We run traffic operations for a city police force and want officers out of the middle of junctions. We need a life-size signalling robot: a figure with a head and two arms on a driven, wheeled base.

1. Signals: drivers must see it over parked cars. A raised hand reaches at least 1.9 m, and an arm goes from hanging to level within 2 s. The head turns at least 80 degrees to either side.
2. Each hand carries a 0.3 kg baton. An arm must not drop if the power fails.
3. Size: at most 2.0 m high, 1.1 m long and 125 kg. With its arms at rest it passes a 950 mm gate.
4. An operator walks beside it with a handset: at least 1.3 m/s. It turns round on a traffic island 1.3 m across.
5. Streets: ramps to 12 degrees and at least 100 mm ground clearance. It must not tip, and it stays parked on a ramp without power.
6. Safety: emergency stops on the robot and on the handset bring it to rest within 1 m on level road. It restarts only on the operator's command.
7. A dead robot can be freed and pulled aside by one person.
8. Six hours of duty on a charge, recharged overnight in place. One person can change the battery without dismantling the body.
9. Outdoors in rain, dust and 40 °C.
10. The operator sees what the robot faces. It speaks to drivers and senses obstacles ahead and behind.
11. It carries our survey antenna: 142 mm across, 57 mm high, 0.38 kg, 5/8-11 UNC mount, TNC socket 35 mm off the thread's axis, clear view of the sky.
12. Our own mechanics service it with hand tools.
13. Twenty a year, mid-priced; reliability counts for more than finish.

The maker will be a small builder of special machines, with machining, fabrication, printing and electronics assembly in reach, and the usual moulding, casting, coating and catalogue suppliers.

## Design

**What the junction asks**

I size the base at the 125 kg limit and expect about 100 kg. The loads that matter:

- Climbing 12 degrees: 125 × 9.81 × (sin 12° + 0.03 rolling) = 292 N. At a 0.18 m wheel radius that is 52 N m, or 26 N m a side.
- Holding an arm level: 3.2 kg at 0.30 m plus the baton at 0.63 m gives 11 N m.
- Energy: 170 W mean for 6 h is 1,020 Wh.

**Decisions**

1. **Four fixed wheels, steered by skidding.** Steered front wheels lose. With a 512 mm wheelbase and 35 degrees of mean lock, the outer front wheel runs a 2.3 m circle, and the island is 1.3 m. Turning on the spot, the nose corners sweep 1.12 m. The price is tyre scrub: at a friction of 0.8 a spot turn takes about 59 N m a side.

2. **One gearmotor a side, two chains to its wheels.** Four wheel motors would need four brakes and four controller channels. Each 500 W motor gives 50 N m rated and 80 N m peak, so ramps are continuous duty and spot turns are short peaks. If one chain carries all 80 N m, its pull is 80 / 0.0346 = 2.3 kN. At 80 rpm the 360 mm tyres give 1.5 m/s.

3. **Axles in two bearings, on the two walls of a chain bay.** In a spot turn, side force and weight bend the 18 mm hub seat with about 46 N m. Less its keyway the section has 450 mm³, so 102 MPa. That doubles if two diagonal wheels carry everything. I choose C45 steel; its fatigue at the notches of keyway and shoulder isn't shown and has to be worked out before release, with a thicker seat if it fails.

4. **Spring brakes of 30 N m a side.** Parking on the ramp takes 46 N m of the 60. The brakes slow the robot at 0.27 g at 125 kg and 0.34 g at 100 kg. I estimate that the rear wheels lift at 0.43 g with one arm forward, or 0.405 g with both. With the axles 457 mm apart it would be 0.365 g with both, which leaves a 100 kg robot only about 5 % in hand down a 12 degree ramp. The 512 mm wheelbase puts the front axle 27 mm further forward and, with the mass centre 0.64 m up, adds 27 / 640 = 0.04 g. The price is longer chains and more tyre scrub. The controller therefore limits its own braking to the same 60 N m.

5. **Heavy things low, steel below and aluminium above.** The 12 kg battery stands on the floor at the front, with the drive electrics behind the spine. The tub is DC01 sheet, 1.5 and 1.2 mm, welded to 4 mm S235 plates. The upper hull is 2 mm 5052 aluminium and the chest 1.5 mm.

6. **A spine carries the torso.** Load-bearing skins lose, because the chest back has a 306 × 295 mm hatch and the panels must come off for service. The spine is a 40 × 80 mm slotted profile, 900 mm long. Braking 30 kg at 0.34 g, 0.9 m up, plus both arms forward, gives about 113 N m at its foot. Even a quarter of the solid section's modulus (10.7 cm³) leaves 11 MPa. Trays and brackets clamp in the slots.

7. **Shoulder motors beside their shafts.** In line they don't fit: the inner shaft ends are 238 mm apart, and two motors with their stubs need 318 mm. They would also block the shafts' bores. A 2:1 toothed belt puts each motor 104 mm away, forward and down, and leaves a 16 mm bore for the arm's cable.

8. **Shoulder roll and elbow are one design in two sizes.** A sealed actuator sits in a milled 6061 ring. Two 6 mm plates carry the next link, one on the output and one on a bearing opposite.

| Axis | Needs, N m | Rated / peak, N m |
|---|---|---|
| Shoulder pitch, roll | 11 | 25 / 50 |
| Arm twist | 3.3, elbow bent | 8 / 16 |
| Elbow | 3.3 | 10 / 20 |
| Wrist | under 1 | 2 / 4 |
| Head pan | friction and inertia | 3 / 6 |

   The elbow's figure is 9.81 × (0.8 × 0.13 + 0.4 × 0.33 + 0.3 × 0.34). Pitch and roll have brakes. Twist, elbow and wrist rely on the friction of gears of 200:1 and more. That is no sure hold for a forearm above people: elbow and twist units must have brakes too, and their extra length, weight and current have to be worked into the arm.

9. **Cooling through the body.** One fan blows in at the bow through a filter. The air rises through the waist, and a second fan draws it out of the chest. If all 170 W enters the air at half the fan's 64 m³/h, it warms by about 17 K.

10. **Stops that don't need the computer.** A safety relay reads two mushroom buttons and the handset's radio stop. It orders a 2 m/s² stop and opens two contactors in series 1 s later. The brakes then close. Restart needs the handset's reset. The handset is a rugged Wi-Fi handheld with thumb sticks and the camera's picture, and the radio stop's own transmitter, with stop and reset, is clamped to it. If the Wi-Fi drops, the computer opens its watchdog contact, which the safety relay also reads.

**Making twenty a year**

- Flat and folded sheet for hull, chest, brackets and lids: laser and press brake, no tooling. Outer panels are flat facets with straight bends; only the tail band is rolled.
- Arm covers, hands and head: sintered PA12, painted. Moulds would not pay at this volume, and printing gives bosses and hollow shapes in one piece. The nylon head also lets the aerial inside it work.
- Shafts, housings, spindles and neck: turned, milled where they have flats or keyways, then drilled.
- Link plates: laser cut and drilled, with the bearing seats bored.
- Gaskets: cut from foam sheet.
- Bought: motors, actuators, servos, bearings, chains, belts, wheels, battery, controllers, sensors, locks and seals.

**Cables**

- The battery cables and the leads from the front run in clips over the chain guards. The torso's cables go up through grommets in bonnet and chest floor.
- Each arm has one bus, 2 × 0.75 mm² and a signal pair, fused at 7.5 A. It runs through the shoulder shaft from drive to drive, with slack at roll, twist and elbow.
- Camera, antenna and aerial leads pass the neck's 24 mm bore.

**Order of assembly**

1. Weld and coat the tub.
2. Fit axles, wheels, gearmotors and chains. Raising a motor in its slots tightens both its chains.
3. Bolt on the spine, hang the drive tray, lower the upper hull over it and fit the waist.
4. Fit the shoulder frame with its drives, then the chest sides. Slide in each finished arm.
5. Fit neck, chest trays, hood, door and front.
6. Fit the head and antenna, then the battery, and close the lids.

**Service**

- An arm draws out once its cable is unplugged and its encoder ring and shaft nut are off; key and pulley stay behind.
- The battery leaves through the bonnet: ten lid screws, two strap screws and two pole bolts.
- The computer and the joints' distribution board lie behind a locked door, the other chest electronics behind the screwed front panel. Lids open on the chains and the tail electrics.

**Check against the brief**

| Need | Verdict |
|---|---|
| Raised hand 1.9 m | Met: 2.1 m |
| Hanging to level in 2 s | Met: 1.5 s at 60 degrees/s, with 0.5 s left to speed up and slow down |
| Head 80 degrees each way | Met: 90 |
| 0.3 kg in each hand | Met on torque; missed on grip: the fingers are fixed and open, so the baton must be strapped on; the printed hands need a clamping socket for its handle, whose bore and place between thumb and fingers have to be worked out from your batons. How thick are their handles? |
| No dropping arm | Missed for now: only the shoulders have brakes; elbow and twist to be tested with theirs, the wrist as it is |
| 2.0 m high, 1.1 m long | Met: 1,797 and 986 mm |
| 950 mm gate | Met: about 830 mm, arms rolled out 8 degrees |
| 125 kg | About 100 kg estimated; to be weighed |
| 1.3 m/s; 1.3 m island | Met forward on the level: 1.5 m/s, but only 1 m/s down steep ramps and 0.3 m/s backing down them; 1.12 m. Are those ramp speeds enough for you? |
| 12 degree ramp, parking | Met on torque |
| No tipping | About 16 % in hand by calculation when braking downhill at 100 kg, but only 7 % when backing down, and none with both arms raised, so it is held to 0.3 m/s there; a speed limit for backing on the level with arms raised must be added; to be tested on the ramp both ways |
| 100 mm clearance | Met: 120 mm before the tyres flatten |
| Stop within 1 m | 0.57 m plus reaction by calculation, which leaves radio and relay 0.43 / 1.51 = 0.28 s, to be checked against their data; to be tested |
| Stops on robot and handset, commanded restart | Buttons, radio receiver and reset loop fitted; to be tested with the handset |
| Free and pull aside | Brake handles and tow eyes fitted; but swinging the nose aside takes 0.8 × 125 × 9.81 × 230 / 635 = 355 N at an eye, too much for one person, so a dolly for the bow must be added; pull to be tested |
| Six hours | Met by calculation with a new battery, missed once it has lost 11 % of its capacity, so it must be replaced by then or be larger: 1,140 of 1,280 Wh, 120 of them for the four added arm brakes at a guessed 5 W each; to be measured |
| Overnight charge | Met by calculation: about 4.2 h at 12 A, below the socket's 15 A fuse |
| Battery change by one person | Met: 12 kg, with handles |
| Rain, dust, 40 °C | To be tested; sun on black paint adds to the 17 K, and 40 + 17 = 57 °C already has to be checked against each unit's limit |
| See, speak, sense | Camera, loudspeaker and six rangers fitted; range to be tested |
| Survey antenna | Mount and socket met; clear sky only with the arms down, as a raised arm hides part of it. Can you survey between signals? |
| Hand tools | Met for drives, battery and electronics; bearings set in retaining compound need a puller |
| Mid-priced, reliable | Not costed: the parts list has to be priced; life of chains, belts and gears isn't shown and has to be worked out |

Weak spots, all still open:

- Braking downhill on 12 degrees with both arms forward, a 100 kg robot has about 16 % in hand before its rear wheels lift: 0.405 × cos 12° / 0.34 = 1.16. A lighter one brakes harder still.
- Backing down that ramp it has less before its front wheels lift. With the arms hanging, the mass centre is 230 mm from the rear axle and 617 mm up: 230 / 617 × cos 12° / 0.34 = 1.07. With both arms raised nothing is left. The computer therefore holds it to 0.3 m/s there, which can lift the mass centre by 0.3² / (2 × 9.81) = 4.6 mm, while going over takes 5.4 mm; to be tested on the ramp. On the level, arms raised, only 1 / cos 12° = 1.02 is left, so backing needs a speed limit there too, which isn't in the model yet.
- The model below has neither brakes for elbow and twist nor sockets for the batons, and can't be released without them. Handset, stop transmitter and 12 A charger are still to be chosen and added.
- At 125 kg, a stop down that ramp takes about 1.8 m. A tilt sensor on the joint board therefore has the computer hold the drive controller to 1 m/s there, which gives 1² / (2 × 0.63) = 0.8 m, plus reaction and the roll while the spring brakes close; to be tested on the ramp.
- A hanging arm must be kept rolled out by software, or its hand meets the hull; a stop in the roll joint or a buffer has to back this up.
- With the brakes freed, a towed robot still turns its gearboxes: their drag has to be got from the maker, and a clutch added if it is too much for one person.

design.py (build123d, millimetres) builds the pieces and their assembly, and ends with product, the parts list, where each made piece names the folder of its shop programs. Part 1 of 5:

FILE: design.py
"""Traffic police robot: a signalling humanoid on a skid-steered four-wheel base.

x is the robot's right, y is forward, z is up; the origin lies on the road between the wheels.
"""
import math
from collections import namedtuple
from contextlib import contextmanager
from functools import cache
from itertools import combinations

from build123d import *


SIDES = (1, -1)  # right, left
HANDS = {1: "right", -1: "left"}
X, Y, Z = Vector(1, 0, 0), Vector(0, 1, 0), Vector(0, 0, 1)
ON = (Align.CENTER, Align.CENTER, Align.MIN)
UNDER = (Align.CENTER, Align.CENTER, Align.MAX)

# ---- Threads and fits
PITCH = {3: 0.5, 4: 0.7, 5: 0.8, 6: 1, 8: 1.25, 10: 1.5}
CLEAR = {3: 3.4, 4: 4.5, 5: 5.5, 6: 6.6, 8: 9, 10: 11}
CLINCH = {4: (5.4, 7.9, 2), 5: (6.4, 8.7, 2), 6: (8.7, 11, 4)}  # shank, body, height
EDGE = 0.5  # lead-in chamfer of turned pieces
SLIP = 0.02  # comes off a shaft that slides into its hub
RIVET_HOLE, INSERT_D, GROMMET_HOLE = 3.2, 5, 20
RIVET_NUT_HOLE, RIVET_NUT_HEAD, SPACER_HEAD = 7, 1, 4  # M5, with a flat head or a spacer head
WELD_NUT_HOLE, STUD_L = 12.5, 10  # takes the collar of a DIN 929 M10 nut; self-clinching stud M4
PLUG_D, PLUG_L, PLUG_THREAD = 9, 16, (8, 1, 5)  # sealed plug of the arms' bus: its body, and its locking thread's diameter, pitch and length

Bore = namedtuple("Bore", "at along d depth kind")  # kind: plain, ream, sink, tap, tap through
Turned = namedtuple("Turned", "outside inside grooves", defaults=((), ()))  # steps (diameter, up to z); grooves (diameter, from z, width)
Keyway = namedtuple("Keyway", "width height length shaft_depth hub_depth")
KEY_6, HUB_KEY, KEY_8 = Keyway(6, 6, 25, 3.5, 2.8), Keyway(6, 6, 36, 3.5, 2.8), Keyway(8, 7, 25, 4, 3.3)  # DIN 6885 A
BEARINGS = {"6006": (30, 55, 13), "6808": (40, 52, 7), "6805": (25, 37, 7), "6803": (17, 26, 5), "6002": (15, 32, 9), "6800": (10, 19, 5)}
SEATS = {code: outside - 0.02 for code, (_, outside, _) in BEARINGS.items()}  # N7, a light press
JOURNALS = {code: bore + 0.01 for code, (bore, _, _) in BEARINGS.items()}  # k5
CIRCLIPS = {15: (14.3, 1, 1.1, 3.6, 2.2, 1.7, 3.3), 25: (23.9, 1.2, 1.3, 4.4, 3, 2, 4.2),  # DIN 471: groove, thickness, groove width,
            40: (37.5, 1.75, 1.85, 6, 4.4, 2.5, 5.6)}  # lug, back, plier hole, gap

# ---- Wheels and chain drive
TYRE_D, TYRE_W, BEAD_D, RIM_W, TREAD_BLOCKS, SPOKES = 360, 88, 203, 60, 44, 5
TRACK, AXLE_Z = 566, TYRE_D / 2
WHEEL_PCD, WHEEL_PILOT, NAVE_T = 70, 40, 12
CHAIN_P, ROLLER_D, CHAIN_LINKS, TEETH = 12.7, 8.51, 60, 17  # ISO 606 08B-1
WHEELBASE = 511.8  # with these chains it leaves the wheel gearmotors room to rise under the cross tubes
CHAIN_C = (CHAIN_LINKS - TEETH) / 2 * CHAIN_P
CHAIN_R = CHAIN_P / 2 / math.sin(math.pi / TEETH)
CHAIN_SLOPE = math.degrees(math.acos(WHEELBASE / 2 / CHAIN_C))
MOTOR_Z = AXLE_Z + CHAIN_C * math.sin(math.radians(CHAIN_SLOPE))
SPROCKET_X, SPROCKET_L, SPROCKET_T, SPROCKET_HUB = 144, 28, 7.2, 45
GEARBOX, MOTOR_PCD, TENSION = 90, 104, (-4, 12)  # frame and bolt circle of the wheel gearmotor, and how far it moves down and up in its slots
DRAW_X = 100  # the bolt that draws a wheel gearmotor up
UCFL_BOLTS, UCFL_FLANGE, AXLE_D = 90, 12, 20  # UCFL204
AXLE_X, COLLAR_X, HUB_X, HUB_SEAT = 91, 226, 240, 18
AXLE = Turned([(AXLE_D - SLIP, COLLAR_X - AXLE_X), (28, HUB_X - AXLE_X), (HUB_SEAT - SLIP, 192)])  # the collar bears on the outer bearing, and the hub is clamped against it
AXLE_KEYS = (SPROCKET_X + SPROCKET_L / 2 - AXLE_X, 170)
HUB = Turned([(36, 23), (90, 35), (WHEEL_PILOT, 45)], [(HUB_SEAT, 45)])

# ---- Lower hull and chassis; the sheet's sizes are to its inside
TUB_T, TUB_X, TUB_FLOOR, TUB_REAR, TUB_FRONT, TUB_KNEE = 1.5, 188.5, 121.5, -336.5, 330, 368
TUB_FLARE, TUB_RAKE, SIDE_T = 6.5, 23.5, 1.2  # sides and rim are of the thinner sheet
RIM_Z, RIM_SLOPE, RIM_LIP, RIM_FLANGE, RIM_RUN = 522, 6, 12, 28, (-130, 420)  # the rim under the overhang
PLATE_T, PLATE_HALF, PLATE_TOP, INNER_X, TOWER, OUTER_W, OUTER_T = 4, 322, 220, 124, (-160, 60), 130, 3
EYE_Z, EYE_FOOT, EYE_REACH, EYE_D, EYE_HOLE = 180, 50, 24, 40, 22  # tow eyes on the bow
GUARD_X, GUARD_L, GUARD_T, GUARD_LIP, GUARD_BOLT_X, DRAINS = (126, 186), 600, 1.5, 15, 140, (300, 630)
TUBE, TUBE_WALL, TUBE_Z, TUBE_SPAN = 30, 2, 335, 140
SEAT, SEAT_T, SEAT_BOLTS = (160, 170), 10, (116, 84)
BATTERY, BATTERY_Y, STRAP_W, STRAP_BOLT, TRAY_T, TRAY_H = (168, 260, 211), 185, 40, 104, 1.5, 95  # the strap lies midway, clear of the poles either way round
POST_L, POST_STUD, POST_THREAD, PAD_T = 120, 10, 14, 6  # hexagon spacers under the battery strap, and its foam pad
FAN, FAN_T, FAN_BOLTS, FAN_Z, COWL_T, COWL_FLANGE = 80, 25, 71.5, 395, 14, 2
RELEASE_X = 110  # the handles on the bow that free the wheel brakes
SOCKET_Z = 535

# ---- Upper hull; sizes to the inside of the sheet
HULL_T, RIDGE_X, RIDGE_Y, RIDGE_Z, NOSE_Y = 2, 303, -190, 736, 510
TAIL_SLOPE, BONNET_SLOPE, FLANK_TAPER, NOSE_LEAN = 15, 13, 6.5, 10
TAIL_HALF, TAIL_SIDE, BAND_R = 262, 205, 440
SKIRT_RUN, SKIRT_TIP = (-150, 440), (240, 100, 432)
HULL_SCREWS = (-100, 145, 390)  # along each flank
RANGER_D, RANGER_PITCH, RANGER_DROP = 18, 120, 52
STOP_AT, ISOLATOR_AT, ISOLATOR_BOLTS = (-190, 440), (-200, 250), 56  # on the bonnet
REAR_STOP_AT = (-235, 630)  # y and z on the left quarter; both stop buttons lie beyond the arms' reach
LID_SIZES = {"Bonnet": (320, 362, 455), "Chain": (156, 182, 269)}  # width, length, and middle from the ridge or the road
TAIL_LID_INSET = 5  # over the electrics
LID_SCREW, LID_SEAL, LID_OPENING, LID_PITCH, LID_FOAM = 12, (20, 30), 32, 160, 6  # from a lid's edge; most between screws

# ---- Spine and trays
SPINE, SPINE_Y, SPINE_L, SLOT_LIP, SLOT_PITCH = (40, 80), -60, 900, 4.5, 40  # slot 8 profile
SPINE_WAY, RISER_X, RISER_Y, VENT_D, VENT_X = (48, 90), 48, -122, 96, 105  # spine, cables and cooling air pass through bonnet and chest floor
SPINE_FOOT = TUBE_Z + TUBE + SEAT_T
SPINE_TOP = SPINE_FOOT + SPINE_L
GUSSET_T, GUSSET_H, GUSSET_BOLTS = 4, 150, (45, 85, 125)
SHELF, SHELF_T, SHELF_GRID, SHELF_BOLTS, SHELF_Z, KEYHOLE = (300, 186), 2, 25, 125, (540, 1172), 11
STANDOFF, BOARD, BOARD_T, BOARD_BOLTS = 15, 116, 1.6, 100
BOARD_INLET, BOARD_USB, BOARD_OUTLETS = (0, 0), (-22, -40), [(18 * k, 42) for k in range(-2, 3)]

# ---- Waist and chest; sizes to the inside of the sheet
SKIN_T = 1.5
WAIST_X, WAIST_REAR, WAIST_FRONT, WAIST_CORNER, WAIST_TOP, WAIST_SCREWS = 185, -149, 64, 57, 1062, (770, 1015)
WAIST_GAP, WAIST_FOAM, WAIST_SEAL = 2, 3, 6  # the waist stands on a gasket
CHEST_X, CHEST_REAR, CHEST_FRONT, CHEST_CORNER, CHEST_TOP = 246, -190, 72, 64, 1430.5
CHEST_HEM, CHEST_SKIRT, CHEST_LAP, CHEST_BROW = (1044, 1040, 1022, 1018), 962, 26, 1400
CHEST_BOLT_X, CHEST_BOLTS, HEM_BOLTS, HEM_Z = 168, (1100, 1240, 1380), (-90, -20), 1047
STAY_Z, STAY_BOLTS, STAY_EDGE = (1140, 1335), (37, 14), 12  # screw rows; from the corner, along the corner facet and along the side
ROOF_LAP, ROOF_PLAY = 10.5, 0.5  # the roof's edges are turned down over the side panels
ROOF_GAP, ROOF_FOAM, ROOF_SEAL = 1.3, 2, 6  # and it lies on two gaskets
FLOOR_LIP, FLOOR_GAP, FLOOR_FOAM, FLOOR_SEAL = 14, 2, 3, 10  # the chest's floor meets the side panels with lips, hood and front with gaskets
DOOR_X, DOOR_Z, DOOR_T, DOOR_GAP, DOOR_SWING = 171, (1079, 1408), 1.5, 3.6, 90
RAIL_Z, RAIL_H, RAIL_T = 1414.5, 10, 6  # drip rail over the door
HATCH_X, HATCH_Z, SEAL_W, SEAL_H = 153, (1103, 1398), 9, 4.2
STIFFENER_X, STIFFENER_Z, STIFFENER_W, STIFFENER_H = 140, (1124, 1366), 20, 12
CHECK_X, CHECK_W, CHECK_Z = -130, 12, 1277  # the door's check strap, and its stud on the door
HINGE_L, HINGE_Z, HINGE_LEAF, HINGE_RIVETS, RIVET_ROW, LOCK_Z = 340, 1077, 16, (-150, -50, 50, 150), 11, 1385
SPEAKER, SPEAKER_BOLTS, SPEAKER_Z, EXHAUST_Z = 102, 81.5, 1240, 1125

# ---- Shoulder frame, pitch drives and neck
SHOULDER_X, SHOULDER_Y, SHOULDER_Z, NECK_Y = 300, SPINE_Y, 1390, -88
FRAME_T, FRAME_X, FRAME_RUN, FRAME_WINDOW = 6, 176, (-135, 55), (140, 44)
FRAME_TOP = SPINE_TOP + FRAME_T
PITCH_HOUSING, PITCH_PCD = Turned([(78, 64)], [(SEATS["6006"], 10), (49, 41), (SEATS["6006"], 64)]), 68
PITCH_BEARING_X = FRAME_X + FRAME_T / 2  # the inner bearing stands out of its housing, and locates it in the frame
PITCH_SHAFT, PITCH_THREAD, PITCH_KEY = Turned([(25 - SLIP, 12), (30 - SLIP, 117), (35, 125), (52, 131)], [(16, 131)]), (30, 1.5, 12, 22), 33
SPACER_L = PITCH_HOUSING.inside[1][1] - PITCH_HOUSING.inside[0][1]  # the shaft nut clamps pulley, inner rings and spacer, and leaves the balls free
SPACER = Turned([(36, 12), (48, 19), (36, SPACER_L)], [(30.2, SPACER_L)])  # its rib keeps it in line until the shaft is in
Belt = namedtuple("Belt", "pitch width teeth big small land depth back")
PITCH_BELT, PAN_BELT = Belt(5, 25, 75, 44, 22, 0.57, 2, 1.2), Belt(3, 9, 95, 64, 36, 0.38, 1.2, 0.9)  # HTD 5M and 3M; the pan servo's encoder makes less than a turn from stop to stop
PULLEY_X, BELT_DROP, BRACKET_X, BRACKET_T, NEMA_BOLTS, NEMA_PILOT = 139, 40, 130, 6, 47.14, 38.1  # 57 frame (NEMA 23)
BRACKET_FOOT, BRACKET_BOLTS_APART, BELT_TRAVEL = 105, (22, 40), (-10, 4)  # the foot's screws from the middle of the chest; their travel in to fit the belt, and out
PAN_TRAVEL = (-4, 2)
BRIDGE_T, BRIDGE_X, BRIDGE_Z, BRIDGE_W, BRIDGE_FOOT = 4, 116, 1370, 84, (140, 56)
READER_Y, READER_Z, READER_BOLTS = SHOULDER_Y - 4, 1346, 24
NECK_HOUSING, NECK_PCD = Turned([(70, 46)], [(SEATS["6808"], 7), (47, 39), (SEATS["6808"], 46)]), 61
NECK_Z, NECK_TOP_PCD = 1334, 42
PAN_STOP_R, PAN_STOP_TURN, PAN_STOP_Z, STOP_PIN = 31.5, 103, 1423, (16, 7)  # a screw's head on the neck meets a pin 93 degrees to either side; the pin's length and depth
NECK = Turned([(40 - SLIP, 82), (44, 84), (56, 122)], [(24, 122)], [(CIRCLIPS[40][0], 6 - CIRCLIPS[40][2], CIRCLIPS[40][2])])

# ---- Arm
UPPER_ARM, FOREARM, SEAM = 290, 260, 185  # shoulder to elbow, elbow to wrist, shoulder to the sleeve
ARM_W, ARM_CORNER, SLEEVE_W, SLEEVE_CORNER, SLEEVE_END, WALL = 88, 13, 100, 16, 34, 2.5
FORE_W, FORE_RUN = (92, 76), (62, 254)  # across the flats at each end; from the elbow
Joint = namedtuple("Joint", "case reach flange pcd screw idler gap plate_w plate_l end_bolts cover_bolts outlet")
ROLL = Joint(70, 50, 40, 30, 4, "6803", 32, 50, 183, ((161, 175), 15), (55, 130), 120)
ELBOW = Joint(48, 44, 30, 22, 3, "6800", 26, 34, 250, ((229, 243), 9), (42, 90, 195), 145)
RING_W, RING_WALL, STEM_W, PLUG_WAY, STEM_BOLTS, STEM_DOWELS, LINK_T = 30, 6, 48, 16, (38, 20), 42, 6
DOWEL_SLIP_HOLE = 4.03  # the dowels are tight in the ring, and slide into the flange
FINGER_ROOM, SLOT_END, RING_PLAY = 27, -10, 1  # under the shoulder ring's stem with the arm hanging; the outer end of its slot; round the ring
Servo = namedtuple("Servo", "d length flange bolts pilot shaft stub")
TWIST_SERVO, SMALL_SERVO = Servo(52, 66, 56, 47, 37, 17, 24), Servo(36, 52, 40, 32, 26, 8, 22)
TWIST_HOUSING = Turned([(80, 30)], [(SEATS["6805"], 7), (33, 16), (SEATS["6805"], 30)])
TWIST_SPINDLE = Turned([(25 - SLIP, 27), (28.5, 84), (52, 90)], [(TWIST_SERVO.shaft, 24), (19, 90)], [(CIRCLIPS[25][0], 4 - CIRCLIPS[25][2], CIRCLIPS[25][2])])
WRIST_HOUSING = Turned([(62, 28)], [(SEATS["6002"], 9), (SMALL_SERVO.pilot, 28)])
WRIST_SPINDLE = Turned([(JOURNALS["6002"], 24), (19, 29), (26, 45)], [(SMALL_SERVO.shaft, 45)], [(CIRCLIPS[15][0], 15 - CIRCLIPS[15][2], CIRCLIPS[15][2])])
TWIST_KEY, SLEEVE_BOLTS, GRUB_Z = Keyway(5, 3, 18, 1.9, 1.2), 40, 7  # DIN 6885-3
CUFF_D, CUFF_RUN, CUFF_SCREW = 46, (5, -14), (17.5, -5)  # from the wrist; the radius and the height of the seats of its two screws
PALM_L, PALM_W, PALM_T, FINGER_PITCH, FINGER_W = 84, 94, 28, 24, 20
FINGERS, CURL = ((36, 22, 19), (40, 25, 20), (38, 23, 19), (30, 19, 17)), (14, 18, 14)  # index to little finger; each joint's bend

# ---- Head: right-hand corners (x, y from the neck's axis) and heights
HEAD_WALL, CHIN_Z, JAW_Z, EAR_Z, CREST_Z, BROW_Z, CROWN_Z, CROWN_SLOPE, NAPE_Y = 3, 1456, 1498, 1572, 1640, 1648, 1708, 0.08, -38
CHIN_T = 7  # the floor that is screwed to the neck
FACE = [(110, 126), (85, 150)]
CHIN = [(42, -62), (70, -20), (62, 50), (45, 78)]
SKULL, HELMET, CREST = [(52, -95), (97, -30)], [(58, -112), (110, -47)], (67, -141)
CROWN = [(67, -100), (80, 116), (62, 134)]
VISOR, VISOR_T, VISOR_Z, CAMERA_Y, CAMERA_BOLTS, HOOD_BOLTS, HOOD_BOLT_Z = (140, 56), 3, 1605, 108, 28, (20, 100), 1510
STALK_Y, STALK_Z, STUD_D, STUD_PITCH, ANTENNA_D, ANTENNA_H = -5, 1702, 15.875, 2.309, 142, 57  # 5/8-11 UNC
STALK = Turned([(44, 38), (STUD_D, 54)], grooves=[(12.6, 38, 4)])
STALK_SCREW = 8  # on the axis: stalk and antenna are turned until the plug meets its hole, and then clamped
TNC_AT, TNC_D, TNC_THREAD, TNC_BOOT = (-14, -32), 14.5, (11.11, 0.907, 8), 10  # the antenna's socket beside the stalk, and its plug; 7/16-28 UNEF

# ---- Pose: shoulder pitch, shoulder roll, twist inward, elbow
POSE = {1: (73, 5, 18, 38), -1: (-1, 4, 6, 40)}


# ======== Modelling tools ========

def sin(a):
    return math.sin(math.radians(a))


def cos(a):
    return math.cos(math.radians(a))


def frame(at, along, x=None):
    """A place whose z axis points along."""
    return Plane(Vector(at), x_dir=x, z_dir=Vector(along)).location


def z_of(place):
    return Plane(place).z_dir


def across(p, side=-1):
    """The same point on that side of the robot."""
    p = Vector(p)
    return Vector(side * p.X, p.Y, p.Z)


def both(*points):
    """The outline through these right-hand points and back through their mirror images."""
    return [Vector(p) for p in points] + [across(p) for p in points[::-1]]


def grid(a, b):
    return [(i * a / 2, j * b / 2) for i in ((-1, 1) if a else (0,)) for j in ((-1, 1) if b else (0,))]


def circle_of(pcd, count, first=45):
    return [(pcd / 2 * cos(first + k * 360 / count), pcd / 2 * sin(first + k * 360 / count)) for k in range(count)]


def octagon(half_x, half_y, corner):
    quarter = [(half_x, half_y - corner), (half_x - corner, half_y)]
    half = quarter + [(-x, y) for x, y in quarter[::-1]]
    return half + [(-x, -y) for x, y in half]


def meet(a, b, c):
    """The corner of three planes."""
    p, q, r = a.z_dir, b.z_dir, c.z_dir
    return (q.cross(r) * p.dot(a.origin) + r.cross(p) * q.dot(b.origin) + p.cross(q) * r.dot(c.origin)) / p.dot(q.cross(r))


def at_x(x):
    return Plane.YZ.offset(x)


def at_y(y):
    return Plane((0, y, 0), z_dir=Y)


def at_z(z):
    return Plane.XY.offset(z)


def normal_of(loop):
    return sum(((a - loop[0]).cross(b - loop[0]) for a, b in zip(loop, loop[1:])), Vector()).normalized()


def trimmed(loop, point, inward):
    """What is left of an outline on the inward side of a line."""
    out = []
    for a, b in zip(loop, loop[1:] + loop[:1]):
        da, db = (a - point).dot(inward), (b - point).dot(inward)
        if da >= 0:
            out.append(a)
        if da * db < 0:
            out.append(a + (b - a) * (da / (da - db)))
    return out


def folded(t, out, *facets, radius=None):
    """Folded sheet, t thick, that lies on the side `out` of the first facet. The first edge of each further facet is its bend."""
    r, loops = radius or t, [[Vector(p) for p in facet] for facet in facets]
    if normal_of(loops[0]).dot(Vector(out)) < 0:
        loops[0].reverse()
    bends = []
    for k, loop in enumerate(loops[1:], 1):
        a, b = loop[:2]
        j, p, e = next((j, p, (q - p).normalized()) for j in range(k) for p, q in zip(loops[j], loops[j][1:] + loops[j][:1])
                       if all((v - p).cross((q - p).normalized()).length < 1e-4 for v in (a, b)))
        if (b - a).dot(e) > 0:
            loop.reverse()
        bends.append((j, k, p, e))
    normals, folds = [normal_of(loop) for loop in loops], []
    for j, k, p, e in bends:
        angle = math.degrees(math.atan2(normals[j].cross(normals[k]).dot(e), normals[j].dot(normals[k])))
        back = (r if angle > 0 else r + t) * math.tan(math.radians(abs(angle) / 2))
        tangents = [(i, p + inward * back, inward) for i, inward in ((j, normals[j].cross(e)), (k, e.cross(normals[k])))]
        for i, point, inward in tangents:
            loops[i] = trimmed(loops[i], point, inward)
        folds.append((tangents, e, angle))
    solids = [Solid.extrude(Face(Wire.make_polygon(loop)), n * t) for loop, n in zip(loops, normals)]
    for tangents, e, angle in folds:
        spans = [[(v - point).dot(e) for v in loops[i] if abs((v - point).dot(inward)) < 1e-5] for i, point, inward in tangents]
        point, n = tangents[0][1], normals[tangents[0][0]]
        a, b = point + e * max(map(min, spans)), point + e * min(map(max, spans))
        axis = Axis(point - n * r, e) if angle > 0 else Axis(point + n * (r + t), -e)
        solids.append(Solid.revolve(Face(Wire.make_polygon([a, b, b + n * t, a + n * t])), abs(angle), axis))
    return solids[0].fuse(*solids[1:], tol=1e-4).clean() if bends else solids[0]


def channel(t, section, y0, y1, out, radius=None):
    """A strip from y0 to y1, folded along a section of (x, z) points."""
    return folded(t, out, *([(xa, y0, za), (xa, y1, za), (xb, y1, zb), (xb, y0, zb)] for (xa, za), (xb, zb) in zip(section, section[1:])), radius=radius)


def faceted(corners, inset=0):
    """The faceted solid spanned by these right-hand corners and their mirror images, or its room behind a wall of `inset`."""
    points, planes = [Vector(side * x, y, z) for x, y, z in corners for side in SIDES], {}
    for a, b, c in combinations(points, 3):
        if (n := (b - a).cross(c - a)).length > 1e-6:
            for way in (n.normalized(), -n.normalized()):
                if all((p - a).dot(way) < 1e-6 for p in points):
                    planes[tuple(round(v, 5) for v in way)] = Plane(a - way * inset, z_dir=way)
    solid = Solid.make_box(600, 600, 600, Plane(sum(points, Vector()) / len(points) - Vector(300, 300, 300)))
    for plane in planes.values():
        solid = solid.split(plane, Keep.BOTTOM)
    return solid


def stepped(steps, side):
    """The (r, z) outline of a turned outside (side 1) or bore (side -1), with its edges broken."""
    points = [(steps[0][0] / 2 - side * EDGE, 0), (steps[0][0] / 2, EDGE)]
    for (a, z), (b, _) in zip(steps, steps[1:]):
        a, b = a / 2, b / 2
        if abs(b - a) < EDGE:
            points += [(a, z), (b, z + EDGE)]
        else:
            points += [(a, z), (b - side * EDGE, z), (b, z + EDGE)] if side * (b - a) > 0 else [(a, z - EDGE), (a - side * EDGE, z), (b, z)]
    r, z = steps[-1][0] / 2, steps[-1][1]
    return points + [(r, z - EDGE), (r - side * EDGE, z)]


def length_of(shape):
    return shape.outside[-1][1]


def section_of(shape):
    """Half the section of a turned piece, ready to revolve."""
    inside = stepped(shape.inside, -1) if shape.inside else [(0, 0), (0, length_of(shape))]
    with BuildSketch(Plane.XZ) as section:
        Polygon(*stepped(shape.outside, 1), *inside[::-1], align=None)
        for d, z, width in shape.grooves:
            with Locations((d / 2, z)):
                Rectangle(3, width, align=Align.MIN, mode=Mode.SUBTRACT)
    return section.sketch


def bores(points, along, d, depth, kind):
    return [Bore(Vector(p), Vector(along), d, depth, kind) for p in points]


def drill(holes):
    """Cuts listed holes; a blind thread is drilled three pitches deeper at its core size."""
    for hole in holes:
        with Locations(frame(hole.at, hole.along)):
            Cylinder(hole.d / 2, hole.depth, align=ON, mode=Mode.SUBTRACT)
            if hole.kind == "tap":
                Cylinder((hole.d - PITCH[hole.d]) / 2, hole.depth + 3 * PITCH[hole.d], align=ON, mode=Mode.SUBTRACT)
            if hole.kind == "sink":
                head = sink_of(hole) / 2
                Cone(head, 0, head, align=ON, mode=Mode.SUBTRACT)


def sink_of(hole):
    """Countersink for an ISO 10642 head."""
    return round(2.24 * math.floor(hole.d) + 0.04, 1)


def pierce(places, d, t):
    """Round holes through a wall of t, either side of each place."""
    with Locations(*places):
        Cylinder(d / 2, 2 * t + 1, mode=Mode.SUBTRACT)


def grille(place, d, t):
    """Slots of 4 mm, 8 apart, that fill a circle."""
    with BuildSketch(Plane(place)) as slots:
        for k in range(1 - d // 16, d // 16):
            with Locations((0, 8 * k)):
                SlotOverall(round(math.sqrt(d * d - (16 * k) ** 2)), 4)
    extrude(slots.sketch, amount=t + 1, both=True, mode=Mode.SUBTRACT)


def keyseat(key, place):
    """A keyway with round ends; the place lies on its floor."""
    with BuildSketch(Plane(place)) as slot:
        SlotOverall(key.length, key.width)
    extrude(slot.sketch, amount=key.height, mode=Mode.SUBTRACT)


def hub_keyway(key, d, length):
    """A keyway toward +x, through a bore."""
    Box(d / 2 + key.hub_depth, key.width, 2 * length, align=(Align.MIN, Align.CENTER, Align.CENTER), mode=Mode.SUBTRACT)


def key_place(key, d, z):
    return frame((d / 2 - key.shaft_depth, 0, z), X, Z)


def belt_span(belt):
    """The distance between the pulleys' axes."""
    r1, r2 = (n * belt.pitch / (2 * math.pi) for n in (belt.big, belt.small))
    b = belt.teeth * belt.pitch - math.pi * (r1 + r2)
    return (b + math.sqrt(b * b - 8 * (r1 - r2) ** 2)) / 4


# ======== Lower hull and chassis: welded steel ========

RIM_PLANE = Plane((0, 0, RIM_Z), X, (0, sin(RIM_SLOPE), cos(RIM_SLOPE)))  # the underside of the rim
SIDE_FLARE = Plane((TUB_X, 0, TUB_KNEE), Y, (cos(TUB_FLARE), 0, -sin(TUB_FLARE)))
REAR_FLARE = Plane((0, TUB_REAR, TUB_KNEE), X, (0, -cos(TUB_FLARE), -sin(TUB_FLARE)))
BOW = Plane((0, TUB_FRONT, TUB_FLOOR), X, (0, cos(TUB_RAKE), -sin(TUB_RAKE)))
HEEL, TOE = Vector(TUB_X, TUB_REAR, TUB_FLOOR), Vector(TUB_X, TUB_FRONT, TUB_FLOOR)
REAR_KNEE, FRONT_KNEE = Vector(TUB_X, TUB_REAR, TUB_KNEE), meet(BOW, at_x(TUB_X), at_z(TUB_KNEE))
REAR_TOP, FRONT_TOP = meet(REAR_FLARE, SIDE_FLARE, RIM_PLANE), meet(BOW, SIDE_FLARE, RIM_PLANE)
SOCKET_PLACE = frame(meet(REAR_FLARE, at_x(0), at_z(SOCKET_Z)), REAR_FLARE.z_dir, X)
INTAKE_PLACE = frame(meet(BOW, at_x(0), at_z(FAN_Z)), BOW.z_dir, X)
RELEASE_PLACES = {s: INTAKE_PLACE * Pos(s * RELEASE_X, 0) for s in SIDES}
AXLES = (WHEELBASE / 2, -WHEELBASE / 2)


def tub_side(side):
    """The outer face of a side of the tub, with its y upward."""
    return Plane((side * (TUB_X + SIDE_T), 0, 0), Y * side, X * side)


def make_tub_floor():
    with BuildPart() as tub:
        add(folded(TUB_T, -Z, both(HEEL, TOE),
                   [across(HEEL), HEEL, REAR_KNEE, across(REAR_KNEE)],
                   [across(REAR_KNEE), REAR_KNEE, REAR_TOP, across(REAR_TOP)],
                   [across(TOE), TOE, FRONT_KNEE, FRONT_TOP, across(FRONT_TOP), across(FRONT_KNEE)]))
        pierce([SOCKET_PLACE, *RELEASE_PLACES.values()], RANGER_D + 0.3, TUB_T)
        pierce([Pos(x, y, TUB_FLOOR) for x, y in grid(*DRAINS)], 6, TUB_T)  # drains
        grille(INTAKE_PLACE, FAN - 4, TUB_T)
        pierce([INTAKE_PLACE * Pos(p) for p in grid(FAN_BOLTS, FAN_BOLTS)], CLEAR[4], TUB_T)
    return tub.part


@cache
def make_right_tub_side():
    with BuildPart() as side:
        add(folded(SIDE_T, X, [HEEL, TOE, FRONT_KNEE, REAR_KNEE], [REAR_KNEE, FRONT_KNEE, FRONT_TOP, REAR_TOP]))
        with BuildSketch(tub_side(1)):
            with Locations(*[(y, AXLE_Z) for y in AXLES]):
                bearing_holes(Mode.ADD)
            add(lid_outline("Chain", LID_OPENING, 8))  # the chains are oiled and the motor's screws reached here, between the wheels
        extrude(amount=-SIDE_T, mode=Mode.SUBTRACT)
        pierce([tub_side(1).location * p for p in lid_screws("Chain")], RIVET_NUT_HOLE, SIDE_T)
    return side.part


def mirrored(part, plane=Plane.YZ):
    with BuildPart() as other:
        add(part)
        mirror(about=plane, mode=Mode.REPLACE)
    return other.part


def make_left_tub_side():
    return mirrored(make_right_tub_side())


def bearing_holes(mode=Mode.SUBTRACT):
    Circle(AXLE_D / 2 + 8, mode=mode)
    with Locations(*grid(UCFL_BOLTS, 0)):
        Circle(WELD_NUT_HOLE / 2, mode=mode)


def make_outer_plate():
    """Doubles the side of the tub under an outer bearing, down to the seam with the floor, and is welded all round"""
    with BuildPart() as plate:
        with BuildSketch() as outline:
            with Locations((0, TUB_FLOOR)):
                Rectangle(OUTER_W, PLATE_TOP - TUB_FLOOR, align=(Align.CENTER, Align.MIN))
            fillet(outline.vertices().group_by(Axis.Y)[-1], 10)
            fillet(outline.vertices().group_by(Axis.Y)[0], 2)
            with Locations((0, AXLE_Z)):
                bearing_holes()
        extrude(amount=OUTER_T)
    return plate.part


def eye_place(side):
    return frame(meet(BOW.offset(TUB_T), at_x(side * (INNER_X + PLATE_T / 2) - PLATE_T / 2), at_z(EYE_Z)), X, BOW.z_dir)


def make_tow_eye():
    """For a winch hook or a lashing strap; it stands on the bow, in line with an inner plate"""
    with BuildPart() as eye:
        with BuildSketch():
            with Locations((EYE_REACH, 0)):
                Circle(EYE_D / 2)
            Polygon((0, -EYE_FOOT / 2), (EYE_REACH, -EYE_D / 2), (EYE_REACH, EYE_D / 2), (0, EYE_FOOT / 2), align=None)
            with Locations((EYE_REACH, 0)):
                Circle(EYE_HOLE / 2, mode=Mode.SUBTRACT)
        extrude(amount=PLATE_T)
    return eye.part


def make_inner_plate():
    """The inner wall of a chain bay, drawn in the robot's y and z"""
    travel = TENSION[1] - TENSION[0]
    tongue = [(meet(BOW, at_x(0), at_z(z)).Y, z) for z in (EYE_Z - EYE_FOOT / 2, EYE_Z + EYE_FOOT / 2)]  # backs the tow eye
    with BuildPart() as plate:
        with BuildSketch():
            Polygon((-PLATE_HALF, TUB_FLOOR), (PLATE_HALF, TUB_FLOOR), *tongue, (PLATE_HALF, PLATE_TOP), (TOWER[1] + 80, PLATE_TOP),
                    (TOWER[1], TUBE_Z), (TOWER[0], TUBE_Z), (TOWER[0] - 60, PLATE_TOP), (-PLATE_HALF, PLATE_TOP), align=None)
            with Locations(*[(y, AXLE_Z) for y in AXLES]):
                bearing_holes()
            with Locations(*[(y, AXLE_Z - 8) for y in (-80, 80)]):
                SlotOverall(140, 60, mode=Mode.SUBTRACT)  # windows
            with Locations((-108, MOTOR_Z - 4)):
                Circle(38, mode=Mode.SUBTRACT)
            with Locations((0, MOTOR_Z + sum(TENSION) / 2)):
                SlotCenterToCenter(travel, AXLE_D + 12, rotation=90, mode=Mode.SUBTRACT)
                with Locations(*circle_of(MOTOR_PCD, 4)):
                    SlotCenterToCenter(travel, CLEAR[8], rotation=90, mode=Mode.SUBTRACT)  # raising the motor tightens both chains
        extrude(amount=PLATE_T)
    return plate.part


TUBES = [SPINE_Y + y for _, y in grid(0, TUBE_SPAN)]


def make_chain_guard():
    """Covers a chain bay and carries the cables that run over it; turned round, it fits the left side"""
    with BuildPart() as guard:
        add(channel(GUARD_T, [(GUARD_X[1], 0), (GUARD_X[0], 0), (GUARD_X[0], GUARD_LIP)], -GUARD_L / 2, GUARD_L / 2, Z))
        pierce([Pos(GUARD_BOLT_X, s * y) for s in SIDES for y in TUBES], CLEAR[5], GUARD_T)
    return guard.part


TUBE_R = 3


def make_cross_tube():
    with BuildPart() as tube:
        with BuildSketch(Plane.YZ):
            RectangleRounded(TUBE, TUBE, TUBE_R)
            RectangleRounded(TUBE - 2 * TUBE_WALL, TUBE - 2 * TUBE_WALL, TUBE_R - TUBE_WALL, mode=Mode.SUBTRACT)
        extrude(amount=TUB_X, both=True)
        drill(TUBE_HOLES)
    return tube.part


TUBE_HOLES = bores([(s * GUARD_BOLT_X, 0, TUBE / 2) for s in SIDES], -Z, RIVET_NUT_HOLE, TUBE_WALL, "plain")  # they vent the tube in welding, and then take rivet nuts
TUBE_HOLES += bores([(s * DRAW_X, 0, TUBE / 2) for s in SIDES], -Z, CLEAR[8], TUBE, "plain")
SEAT_HOLES = bores([(x, y, SEAT_T) for x, y in grid(*SEAT_BOLTS)], -Z, 10, SEAT_T, "tap through")


def make_spine_seat():
    with BuildPart() as seat:
        with BuildSketch():
            RectangleRounded(*SEAT, 10)
            with Locations(*grid(100, 0)):
                RectangleRounded(40, 56, 8, mode=Mode.SUBTRACT)  # windows
            with Locations(*grid(0, 116)):
                RectangleRounded(80, 20, 8, mode=Mode.SUBTRACT)
        extrude(amount=SEAT_T)
        drill(SEAT_HOLES)
    return seat.part


TRAY_X, TRAY_Y = BATTERY[0] / 2 + 1, BATTERY[1] / 2 + 2
STRAP_HOLES = [Pos(side * STRAP_BOLT, 0, 0) for side in SIDES]


def make_battery_tray():
    """Its walls stand between the battery and the ends of the front axles"""
    ear = (-STRAP_W / 2, STRAP_W / 2)
    wall = [(4 - TRAY_Y, 0), (TRAY_Y - 4, 0), (TRAY_Y - 4, 15), (TRAY_Y + 6, 25), (TRAY_Y + 6, 70), (TRAY_Y - 40, TRAY_H), (-STRAP_W, TRAY_H), (4 - TRAY_Y, 25)]
    walls = [[(s * TRAY_X, y, z) for y, z in wall] for s in SIDES]
    lips = [[(-50, s * TRAY_Y, 0), (50, s * TRAY_Y, 0), (50, s * TRAY_Y, 20), (-50, s * TRAY_Y, 20)] for s in SIDES]
    ears = [[(s * TRAY_X, ear[0], TRAY_H), (s * TRAY_X, ear[1], TRAY_H), (s * (STRAP_BOLT + 11), ear[1], TRAY_H), (s * (STRAP_BOLT + 11), ear[0], TRAY_H)] for s in SIDES]
    with BuildPart() as tray:
        add(folded(TRAY_T, -Z, both((TRAY_X, -TRAY_Y, 0), (TRAY_X, TRAY_Y, 0)), *walls, *lips, *ears))
        pierce([Pos(0, 0, TRAY_H) * p for p in STRAP_HOLES], CLINCH[6][0], TRAY_T)
        pierce([frame((s * TRAY_X, AXLES[0] + y - BATTERY_Y, AXLE_Z - TUB_FLOOR - TRAY_T), X) for s in SIDES for y, _ in grid(UCFL_BOLTS, 0)], 26, TRAY_T)  # for a socket wrench
        pierce([Pos(0, y, 0) for y in (-62, 62)], 100, TRAY_T)
    return tray.part


def make_battery_strap():
    with BuildPart() as strap:
        with BuildSketch():
            RectangleRounded(2 * STRAP_BOLT + 22, STRAP_W, 8)
        extrude(amount=PLATE_T)
        pierce(STRAP_HOLES, CLEAR[6], PLATE_T)
    return strap.part


def make_battery_pad():
    with BuildPart() as pad:
        with BuildSketch():
            RectangleRounded(BATTERY[0] - 12, STRAP_W - 10, 4)
        extrude(amount=PAD_T)
    return pad.part


AXLE_HOLES = bores([(0, 0, length_of(AXLE))], -Z, 8, 20, "tap")
AXLE_KEYSEATS = [(key, key_place(key, d, z)) for key, d, z in zip((KEY_6, HUB_KEY), (AXLE_D, HUB_SEAT), AXLE_KEYS)]
HUB_HOLES = bores([(x, y, HUB.outside[1][1]) for x, y in circle_of(WHEEL_PCD, 4)], -Z, 8, HUB.outside[1][1] - HUB.outside[0][1], "tap through")


def make_axle():
    with BuildPart() as axle:
        revolve(section_of(AXLE), Axis.Z)
        for key, place in AXLE_KEYSEATS:
            keyseat(key, place)
        drill(AXLE_HOLES)
    return axle.part


def make_wheel_hub():
    with BuildPart() as hub:
        revolve(section_of(HUB), Axis.Z)
        hub_keyway(HUB_KEY, HUB_SEAT, length_of(HUB))
        drill(HUB_HOLES)
    return hub.part


# ======== Upper hull: welded aluminium, screwed to the rim of the tub ========

RIDGE = Vector(RIDGE_X, RIDGE_Y, RIDGE_Z)
TAIL = Plane(across(RIDGE, 0), X, (0, -sin(TAIL_SLOPE), cos(TAIL_SLOPE)))
BONNET = Plane(across(RIDGE, 0), X, (0, sin(BONNET_SLOPE), cos(BONNET_SLOPE)))
FLANK = Plane(RIDGE, (-sin(FLANK_TAPER), cos(FLANK_TAPER), 0), (cos(FLANK_TAPER), sin(FLANK_TAPER), 0))
NOSE_TOP, TAIL_CORNER = meet(BONNET, FLANK, at_y(NOSE_Y)), TAIL.from_local_coords((TAIL_HALF, -TAIL_SIDE))
NOSE = Plane(across(NOSE_TOP, 0), -X, (0, cos(NOSE_LEAN), -sin(NOSE_LEAN)))
QUARTER = Plane(RIDGE, z_dir=(RIDGE - TAIL_CORNER).cross(TAIL.z_dir))
NOSE_LOW, KINK_LOW = meet(NOSE, FLANK, RIM_PLANE), meet(QUARTER, FLANK, RIM_PLANE)
BAND_HALF = math.degrees(math.asin(TAIL_HALF / BAND_R))
BAND = TAIL.location * Pos(0, BAND_R * cos(BAND_HALF) - TAIL_SIDE, 0)  # on the axis of the bowed tail band
NOSE_RANGERS = [NOSE.location * Pos(k * RANGER_PITCH, -RANGER_DROP + 10, 0) for k in (-1, 0, 1)]
TAIL_RANGER_TURNS = [k * math.degrees(RANGER_PITCH / BAND_R) for k in (-1, 0, 1)]
TAIL_RANGERS = [Rot(0, 0, a) * frame((0, -BAND_R, -RANGER_DROP), -Y, X) for a in TAIL_RANGER_TURNS]


def on_bonnet(x, y, turn=0):
    return frame(meet(BONNET, at_x(x), at_y(y)), BONNET.z_dir, X) * Rot(0, 0, turn)


def on_chest_floor(x, y):
    return Pos(x, y, WAIST_TOP)


def ways_up(on_sheet, t):
    """The ways for spine, cables and cooling air through the bonnet or the chest floor"""
    with BuildSketch(Plane(on_sheet(0, SPINE_Y))) as way:
        RectangleRounded(*SPINE_WAY, 4)
    extrude(way.sketch, amount=t, mode=Mode.SUBTRACT)
    for s in SIDES:
        pierce([on_sheet(s * RISER_X, RISER_Y)], GROMMET_HOLE, t)
        grille(on_sheet(s * VENT_X, (WAIST_REAR + WAIST_FRONT) / 2), VENT_D, t)


REAR_STOP = meet(QUARTER, at_y(REAR_STOP_AT[0]), at_z(REAR_STOP_AT[1]))
STOP_PLACES = [on_bonnet(*STOP_AT), frame(across(REAR_STOP), across(QUARTER.z_dir * math.copysign(1, QUARTER.z_dir.X)), TAIL.z_dir)]
ISOLATOR_PLACE, STOP_HOLE = on_bonnet(*ISOLATOR_AT, 90), 22.3  # IEC 60947-5-1 D22
LIDS = {"Bonnet": BONNET, "Tail": TAIL}


def tail_deck():
    with BuildSketch() as deck:
        with BuildLine():
            Polyline((-TAIL_HALF, -TAIL_SIDE), (-RIDGE_X, 0), (RIDGE_X, 0), (TAIL_HALF, -TAIL_SIDE))
            RadiusArc((TAIL_HALF, -TAIL_SIDE), (-TAIL_HALF, -TAIL_SIDE), BAND_R)
        make_face()
    return deck.sketch


@cache
def lid_outline(name, inset, radius=0):
    """So far inside a lid's edge, in the plane of its deck. The tail's lid follows the edges of the deck."""
    with BuildSketch() as outline:
        if name == "Tail":
            add(tail_deck())
            offset(amount=-TAIL_LID_INSET - inset, kind=Kind.INTERSECTION)
        else:
            width, length, middle = LID_SIZES[name]
            with Locations((0, middle)):
                Rectangle(width - 2 * inset, length - 2 * inset)
        if radius:
            fillet(outline.vertices(), radius)
    return outline.sketch


@cache
def lid_screws(name):
    """At a lid's corners, and evenly spaced between them."""
    edges = lid_outline(name, LID_SCREW).wire().order_edges()
    return [Pos(edge @ (k / n)) for edge in edges for n in [math.ceil(edge.length / LID_PITCH)] for k in range(n)]


def lid(name):
    """It is screwed down on the spacer heads of rivet nuts, which leave its gasket two thirds of its thickness"""
    with BuildPart() as plate:
        extrude(lid_outline(name, 0, 8), amount=HULL_T, dir=Z)
        pierce(lid_screws(name), CLEAR[5], HULL_T)
    return plate.part


def lid_gasket(name):
    with BuildPart() as gasket:
        with BuildSketch():
            add(lid_outline(name, LID_SEAL[0], 20))
            add(lid_outline(name, LID_SEAL[1], 10), mode=Mode.SUBTRACT)
        extrude(amount=LID_FOAM)
    return gasket.part


def make_bonnet_lid():
    return lid("Bonnet")


def make_tail_lid():
    return lid("Tail")


def make_chain_lid():
    return lid("Chain")


def make_chain_gasket():
    return lid_gasket("Chain")


def make_bonnet_gasket():
    return lid_gasket("Bonnet")


def make_tail_gasket():
    return lid_gasket("Tail")


def band_edge(angle, inset=0):
    """Where the tail band, at this angle from its middle, meets the plane of the rim."""
    top = (BAND * Pos((BAND_R - inset) * sin(angle), -(BAND_R - inset) * cos(angle))).position
    return top - TAIL.z_dir * ((top - RIM_PLANE.origin).dot(RIM_PLANE.z_dir) / TAIL.z_dir.dot(RIM_PLANE.z_dir))


def band_depth(angle):
    return -(band_edge(angle) - TAIL.origin).dot(TAIL.z_dir)


def on_flank(y, rise, inset=0):
    """A point of the right flank, so far above the rim and so far inside the sheet."""
    return meet(FLANK, at_y(y), RIM_PLANE.offset(rise)) - FLANK.z_dir * inset


def flank_screws(side, inset):
    return [frame(across(on_flank(y, RIM_FLANGE - 11, inset), side), across(FLANK.z_dir, side)) for y in HULL_SCREWS]


def make_hull_rim():
    top, wall = RIM_PLANE.offset(SIDE_T), FLANK.offset(-HULL_T - SIDE_T)
    kink, nose = meet(top, wall, QUARTER.offset(-2)), meet(top, wall, NOSE.offset(-2))
    tail = [band_edge(a, 3) + RIM_PLANE.z_dir * SIDE_T for a in (BAND_HALF - 0.5, 0)]
    flange = [meet(level, wall, at_y(y)) for level, y in zip((top, top, *[top.offset(RIM_FLANGE)] * 2), RIM_RUN + RIM_RUN[::-1])]
    opening = [RIM_PLANE.to_local_coords(p) for p in (REAR_TOP, FRONT_TOP)]
    with BuildPart() as rim:
        add(folded(SIDE_T, -Z, both(tail[0], kink, nose), flange, [across(p) for p in flange]))
        with BuildSketch(top):
            with BuildLine():
                a, b = (top.to_local_coords(p) for p in tail)
                ThreePointArc((a.X, a.Y), (0, b.Y), (-a.X, a.Y))
                Line((-a.X, a.Y), (a.X, a.Y))
            make_face()
        extrude(amount=SIDE_T, dir=-top.z_dir)
        with BuildSketch(RIM_PLANE) as well:
            Polygon(*both(*[(p.X - RIM_LIP, p.Y - math.copysign(RIM_LIP, p.Y)) for p in opening]), align=None)
            fillet(well.vertices(), 15)
        extrude(amount=SIDE_T, mode=Mode.SUBTRACT)
        pierce([p for side in SIDES for p in flank_screws(side, HULL_T)], CLINCH[5][0], SIDE_T)
    return rim.part


def make_hull_top():
    with BuildPart() as top:
        add(folded(HULL_T, Z, both(RIDGE, NOSE_TOP), [across(RIDGE), RIDGE, TAIL_CORNER, across(TAIL_CORNER)],
                   [across(NOSE_TOP), NOSE_TOP, NOSE_LOW, across(NOSE_LOW)]))
        with BuildSketch(TAIL):
            with BuildLine():
                RadiusArc((TAIL_HALF, -TAIL_SIDE), (-TAIL_HALF, -TAIL_SIDE), BAND_R)
                Line((-TAIL_HALF, -TAIL_SIDE), (TAIL_HALF, -TAIL_SIDE))
            make_face()
        extrude(amount=HULL_T, dir=TAIL.z_dir)
        ways_up(on_bonnet, HULL_T)
        for name, deck in LIDS.items():
            extrude(deck.location * lid_outline(name, LID_OPENING, 8), amount=HULL_T, dir=deck.z_dir, mode=Mode.SUBTRACT)
            pierce([deck.location * p for p in lid_screws(name)], RIVET_NUT_HOLE, HULL_T)
        pierce(NOSE_RANGERS, RANGER_D + 0.3, HULL_T)
        pierce(STOP_PLACES[:1], STOP_HOLE, HULL_T)
        pierce([ISOLATOR_PLACE], 40, HULL_T)
        pierce([ISOLATOR_PLACE * Pos(p) for p in grid(ISOLATOR_BOLTS, 0)], CLEAR[4], HULL_T)
    return top.part


@cache
def make_right_flank():
    with BuildPart() as flank:
        add(folded(HULL_T, X, [RIDGE, NOSE_TOP, NOSE_LOW, KINK_LOW], [RIDGE, KINK_LOW, band_edge(BAND_HALF), TAIL_CORNER]))
        pierce(flank_screws(1, 0), CLEAR[5], HULL_T)
    return flank.part


def make_left_flank():
    with BuildPart() as flank:
        add(mirrored(make_right_flank()))
        pierce(STOP_PLACES[1:], STOP_HOLE, HULL_T)
    return flank.part


def make_tail_band():
    turns = [BAND_HALF * k / 4 for k in range(-4, 5)]
    with BuildPart() as band:
        with BuildSketch():
            with BuildLine():
                ends = [CenterArc((0, 0), r, -90 - BAND_HALF, 2 * BAND_HALF) for r in (BAND_R, BAND_R + HULL_T)]
                Line(ends[0] @ 0, ends[1] @ 0)
                Line(ends[0] @ 1, ends[1] @ 1)
            make_face()
        extrude(amount=-band_depth(BAND_HALF))
        with BuildSketch(Plane.XZ):  # the lower edge follows the rim
            with BuildLine():
                edge = Spline(*[((BAND_R + HULL_T / 2) * sin(1.05 * a), -band_depth(1.05 * a)) for a in turns])
                Polyline(edge @ 1, edge @ 1 - Y * 20, edge @ 0 - Y * 20, edge @ 0)
            make_face()
        extrude(amount=2 * BAND_R, dir=-Y, mode=Mode.SUBTRACT)
        pierce(TAIL_RANGERS, RANGER_D + 0.3, HULL_T)
    return band.part


@cache
def make_right_skirt():
    """The triangular facet under the flank; its flange is clamped between the flank and the rim."""
    a, b = (on_flank(y, -1, HULL_T) for y in SKIRT_RUN)
    with BuildPart() as skirt:
        add(folded(HULL_T, X, [a, b, *(on_flank(y, RIM_FLANGE, HULL_T) for y in SKIRT_RUN[::-1])], [a, b, SKIRT_TIP]))
        pierce(flank_screws(1, 0), CLEAR[5], HULL_T)
    return skirt.part


def make_left_skirt():
    return mirrored(make_right_skirt())


# ======== Spine and trays ========

def spine_outline():
    """The 40 x 80 profile with six slots of 8."""
    slot = [(4.1, 0), (4.1, SLOT_LIP), (10, SLOT_LIP), (10, 7), (4.8, 12.2)]
    slot += [(-u, v) for u, v in slot[::-1]]
    w, h = SPINE[0] / 2, SPINE[1] / 2
    half = [(w, -h)] + [(w - v, y - u) for y in (-SLOT_PITCH / 2, SLOT_PITCH / 2) for u, v in slot] + [(w, h)] + [(u, h - v) for u, v in slot]
    return half + [(-x, -y) for x, y in half]


SPINE_VOID = [(17, 7), (11, 7), (5, 13), (-5, 13), (-11, 7), (-17, 7), (-17, -7), (-11, -7), (-5, -13), (5, -13), (11, -7), (17, -7)]
SPINE_PORT, SPINE_CORNER = 6.8, 5.5
SPINE_CORNERS = grid(SPINE[0] - 4 - SPINE_CORNER, SPINE[1] - 4 - SPINE_CORNER)  # the hollows of a light profile
SPINE_HOLES = bores([(0, y, SPINE_L) for _, y in grid(0, SLOT_PITCH)], -Z, 8, 24, "tap")


def make_spine():
    with BuildPart() as spine:
        with BuildSketch():
            Polygon(*spine_outline(), align=None)
            Polygon(*SPINE_VOID, align=None, mode=Mode.SUBTRACT)
            with Locations(*grid(0, SLOT_PITCH)):
                Circle(SPINE_PORT / 2, mode=Mode.SUBTRACT)
            with Locations(*SPINE_CORNERS):
                Rectangle(SPINE_CORNER, SPINE_CORNER, mode=Mode.SUBTRACT)
        extrude(amount=SPINE_L)
        drill(SPINE_HOLES)
    return spine.part


GUSSET_PLACES = [frame((SPINE[0] / 2, y, z), X, Z) for z in GUSSET_BOLTS for _, y in grid(0, SLOT_PITCH)]


def make_spine_gusset():
    x, foot, top = SPINE[0] / 2, SEAT_BOLTS[1] / 2 + 18, SPINE[1] / 2 - 1
    with BuildPart() as gusset:
        add(folded(GUSSET_T, Z, [(x, -foot, 0), (SEAT[0] / 2, -foot, 0), (SEAT[0] / 2, foot, 0), (x, foot, 0)],
                   [(x, -foot, 0), (x, foot, 0), (x, foot, 28), (x, top, 60), (x, top, GUSSET_H), (x, -top, GUSSET_H), (x, -top, 60), (x, -foot, 28)]))
        pierce([Pos(x, y) for x, y in grid(*SEAT_BOLTS) if x > 0], CLEAR[10], GUSSET_T)
        pierce(GUSSET_PLACES, CLEAR[6], GUSSET_T)
    return gusset.part

def make_equipment_tray():
    w, h = SHELF[0] / 2, SHELF[1] / 2
    with BuildPart() as tray:
        add(folded(SHELF_T, Z, both((w, -h, 0), (w, h, 0)), *([(-w, s * h, 0), (w, s * h, 0), (w, s * h, 14), (-w, s * h, 14)] for s in SIDES)))
        with BuildSketch():
            with Locations(*grid(7 * SHELF_GRID, 0)), GridLocations(SHELF_GRID, SHELF_GRID, 5, 7):
                Circle(CLEAR[4] / 2)
            with Locations(*grid(0, 2 * SHELF_GRID)):
                Circle(CLEAR[4] / 2)
            with Locations(*grid(0, SHELF_BOLTS)):  # keyholes: the tray hangs on its two screws, which are only slackened to take it out
                SlotCenterPoint((0, -KEYHOLE / 2), (0, 0), CLEAR[6])
                with Locations((0, -KEYHOLE)):
                    Circle(KEYHOLE / 2)
        extrude(amount=SHELF_T, mode=Mode.SUBTRACT)
    return tray.part


def make_joint_board():
    with BuildPart() as board:
        with BuildSketch():
            RectangleRounded(BOARD, BOARD, 3)
            with Locations(*grid(BOARD_BOLTS, BOARD_BOLTS)):
                Circle(4.3 / 2, mode=Mode.SUBTRACT)
        extrude(amount=BOARD_T)
    return board.part


# ======== Waist and chest ========

def waist_screws(y):
    return [frame((0, y, z), Y * math.copysign(1, y - SPINE_Y)) for z in WAIST_SCREWS]


def waist_half(y):
    """Half of the eight-sided waist; its lower edge sinks into the gasket on the bonnet."""
    middle, back = (WAIST_REAR + WAIST_FRONT) / 2, math.copysign(WAIST_CORNER, y - SPINE_Y)
    plan = [(WAIST_X - WAIST_CORNER, y), (WAIST_X, y - back), (WAIST_X, middle)]
    posts = [(meet(BONNET.offset(HULL_T + WAIST_GAP), at_x(px), at_y(py)), Vector(px, py, WAIST_TOP)) for px, py in plan]
    wings = [[across(p, s) for p in (*a, *b[::-1])] for s in SIDES for a, b in zip(posts, posts[1:])]
    with BuildPart() as half:
        add(folded(SKIN_T, Y * back, both(*posts[0]), *wings))
        pierce(waist_screws(y), CLEAR[5], SKIN_T)
    return half.part


def make_waist_back():
    return waist_half(WAIST_REAR)


def make_waist_front():
    return waist_half(WAIST_FRONT)


def make_waist_gasket():
    """Keeps the rain on the bonnet from running under the waist"""
    plan = octagon(WAIST_X, (WAIST_FRONT - WAIST_REAR) / 2, WAIST_CORNER)
    corners = [BONNET.to_local_coords(on_bonnet(x, y + (WAIST_REAR + WAIST_FRONT) / 2).position) for x, y in plan]
    with BuildPart() as gasket:
        with BuildSketch():
            edge = Polygon(*[(p.X, p.Y) for p in corners], align=None, mode=Mode.PRIVATE)
            offset(edge, amount=WAIST_SEAL, mode=Mode.ADD)
            offset(edge, amount=-WAIST_SEAL, mode=Mode.SUBTRACT)
        extrude(amount=WAIST_FOAM)
    return gasket.part


BRACKET_BOLTS = [frame((SPINE[0] / 2, SPINE_Y + y, 0), X, Z) for _, y in grid(0, SLOT_PITCH)]


def make_waist_bracket():
    x, h = SPINE[0] / 2 + SHELF_T, 15
    with BuildPart() as bracket:
        add(folded(SHELF_T, -X, [(x, WAIST_REAR, -h), (x, WAIST_FRONT, -h), (x, WAIST_FRONT, h), (x, WAIST_REAR, h)],
                   *([(x, y, -h), (x, y, h), (-12, y, h), (-12, y, -h)] for y in (WAIST_REAR, WAIST_FRONT))))
        pierce(BRACKET_BOLTS, CLEAR[6], SHELF_T)
        pierce([frame((0, y, 0), Y) for y in (WAIST_REAR, WAIST_FRONT)], CLINCH[5][0], SHELF_T)
    return bracket.part


CHEST_PLAN = [(CHEST_X - CHEST_CORNER, CHEST_REAR), (CHEST_X, CHEST_REAR + CHEST_CORNER), (CHEST_X, CHEST_FRONT - CHEST_CORNER), (CHEST_X - CHEST_CORNER, CHEST_FRONT)]
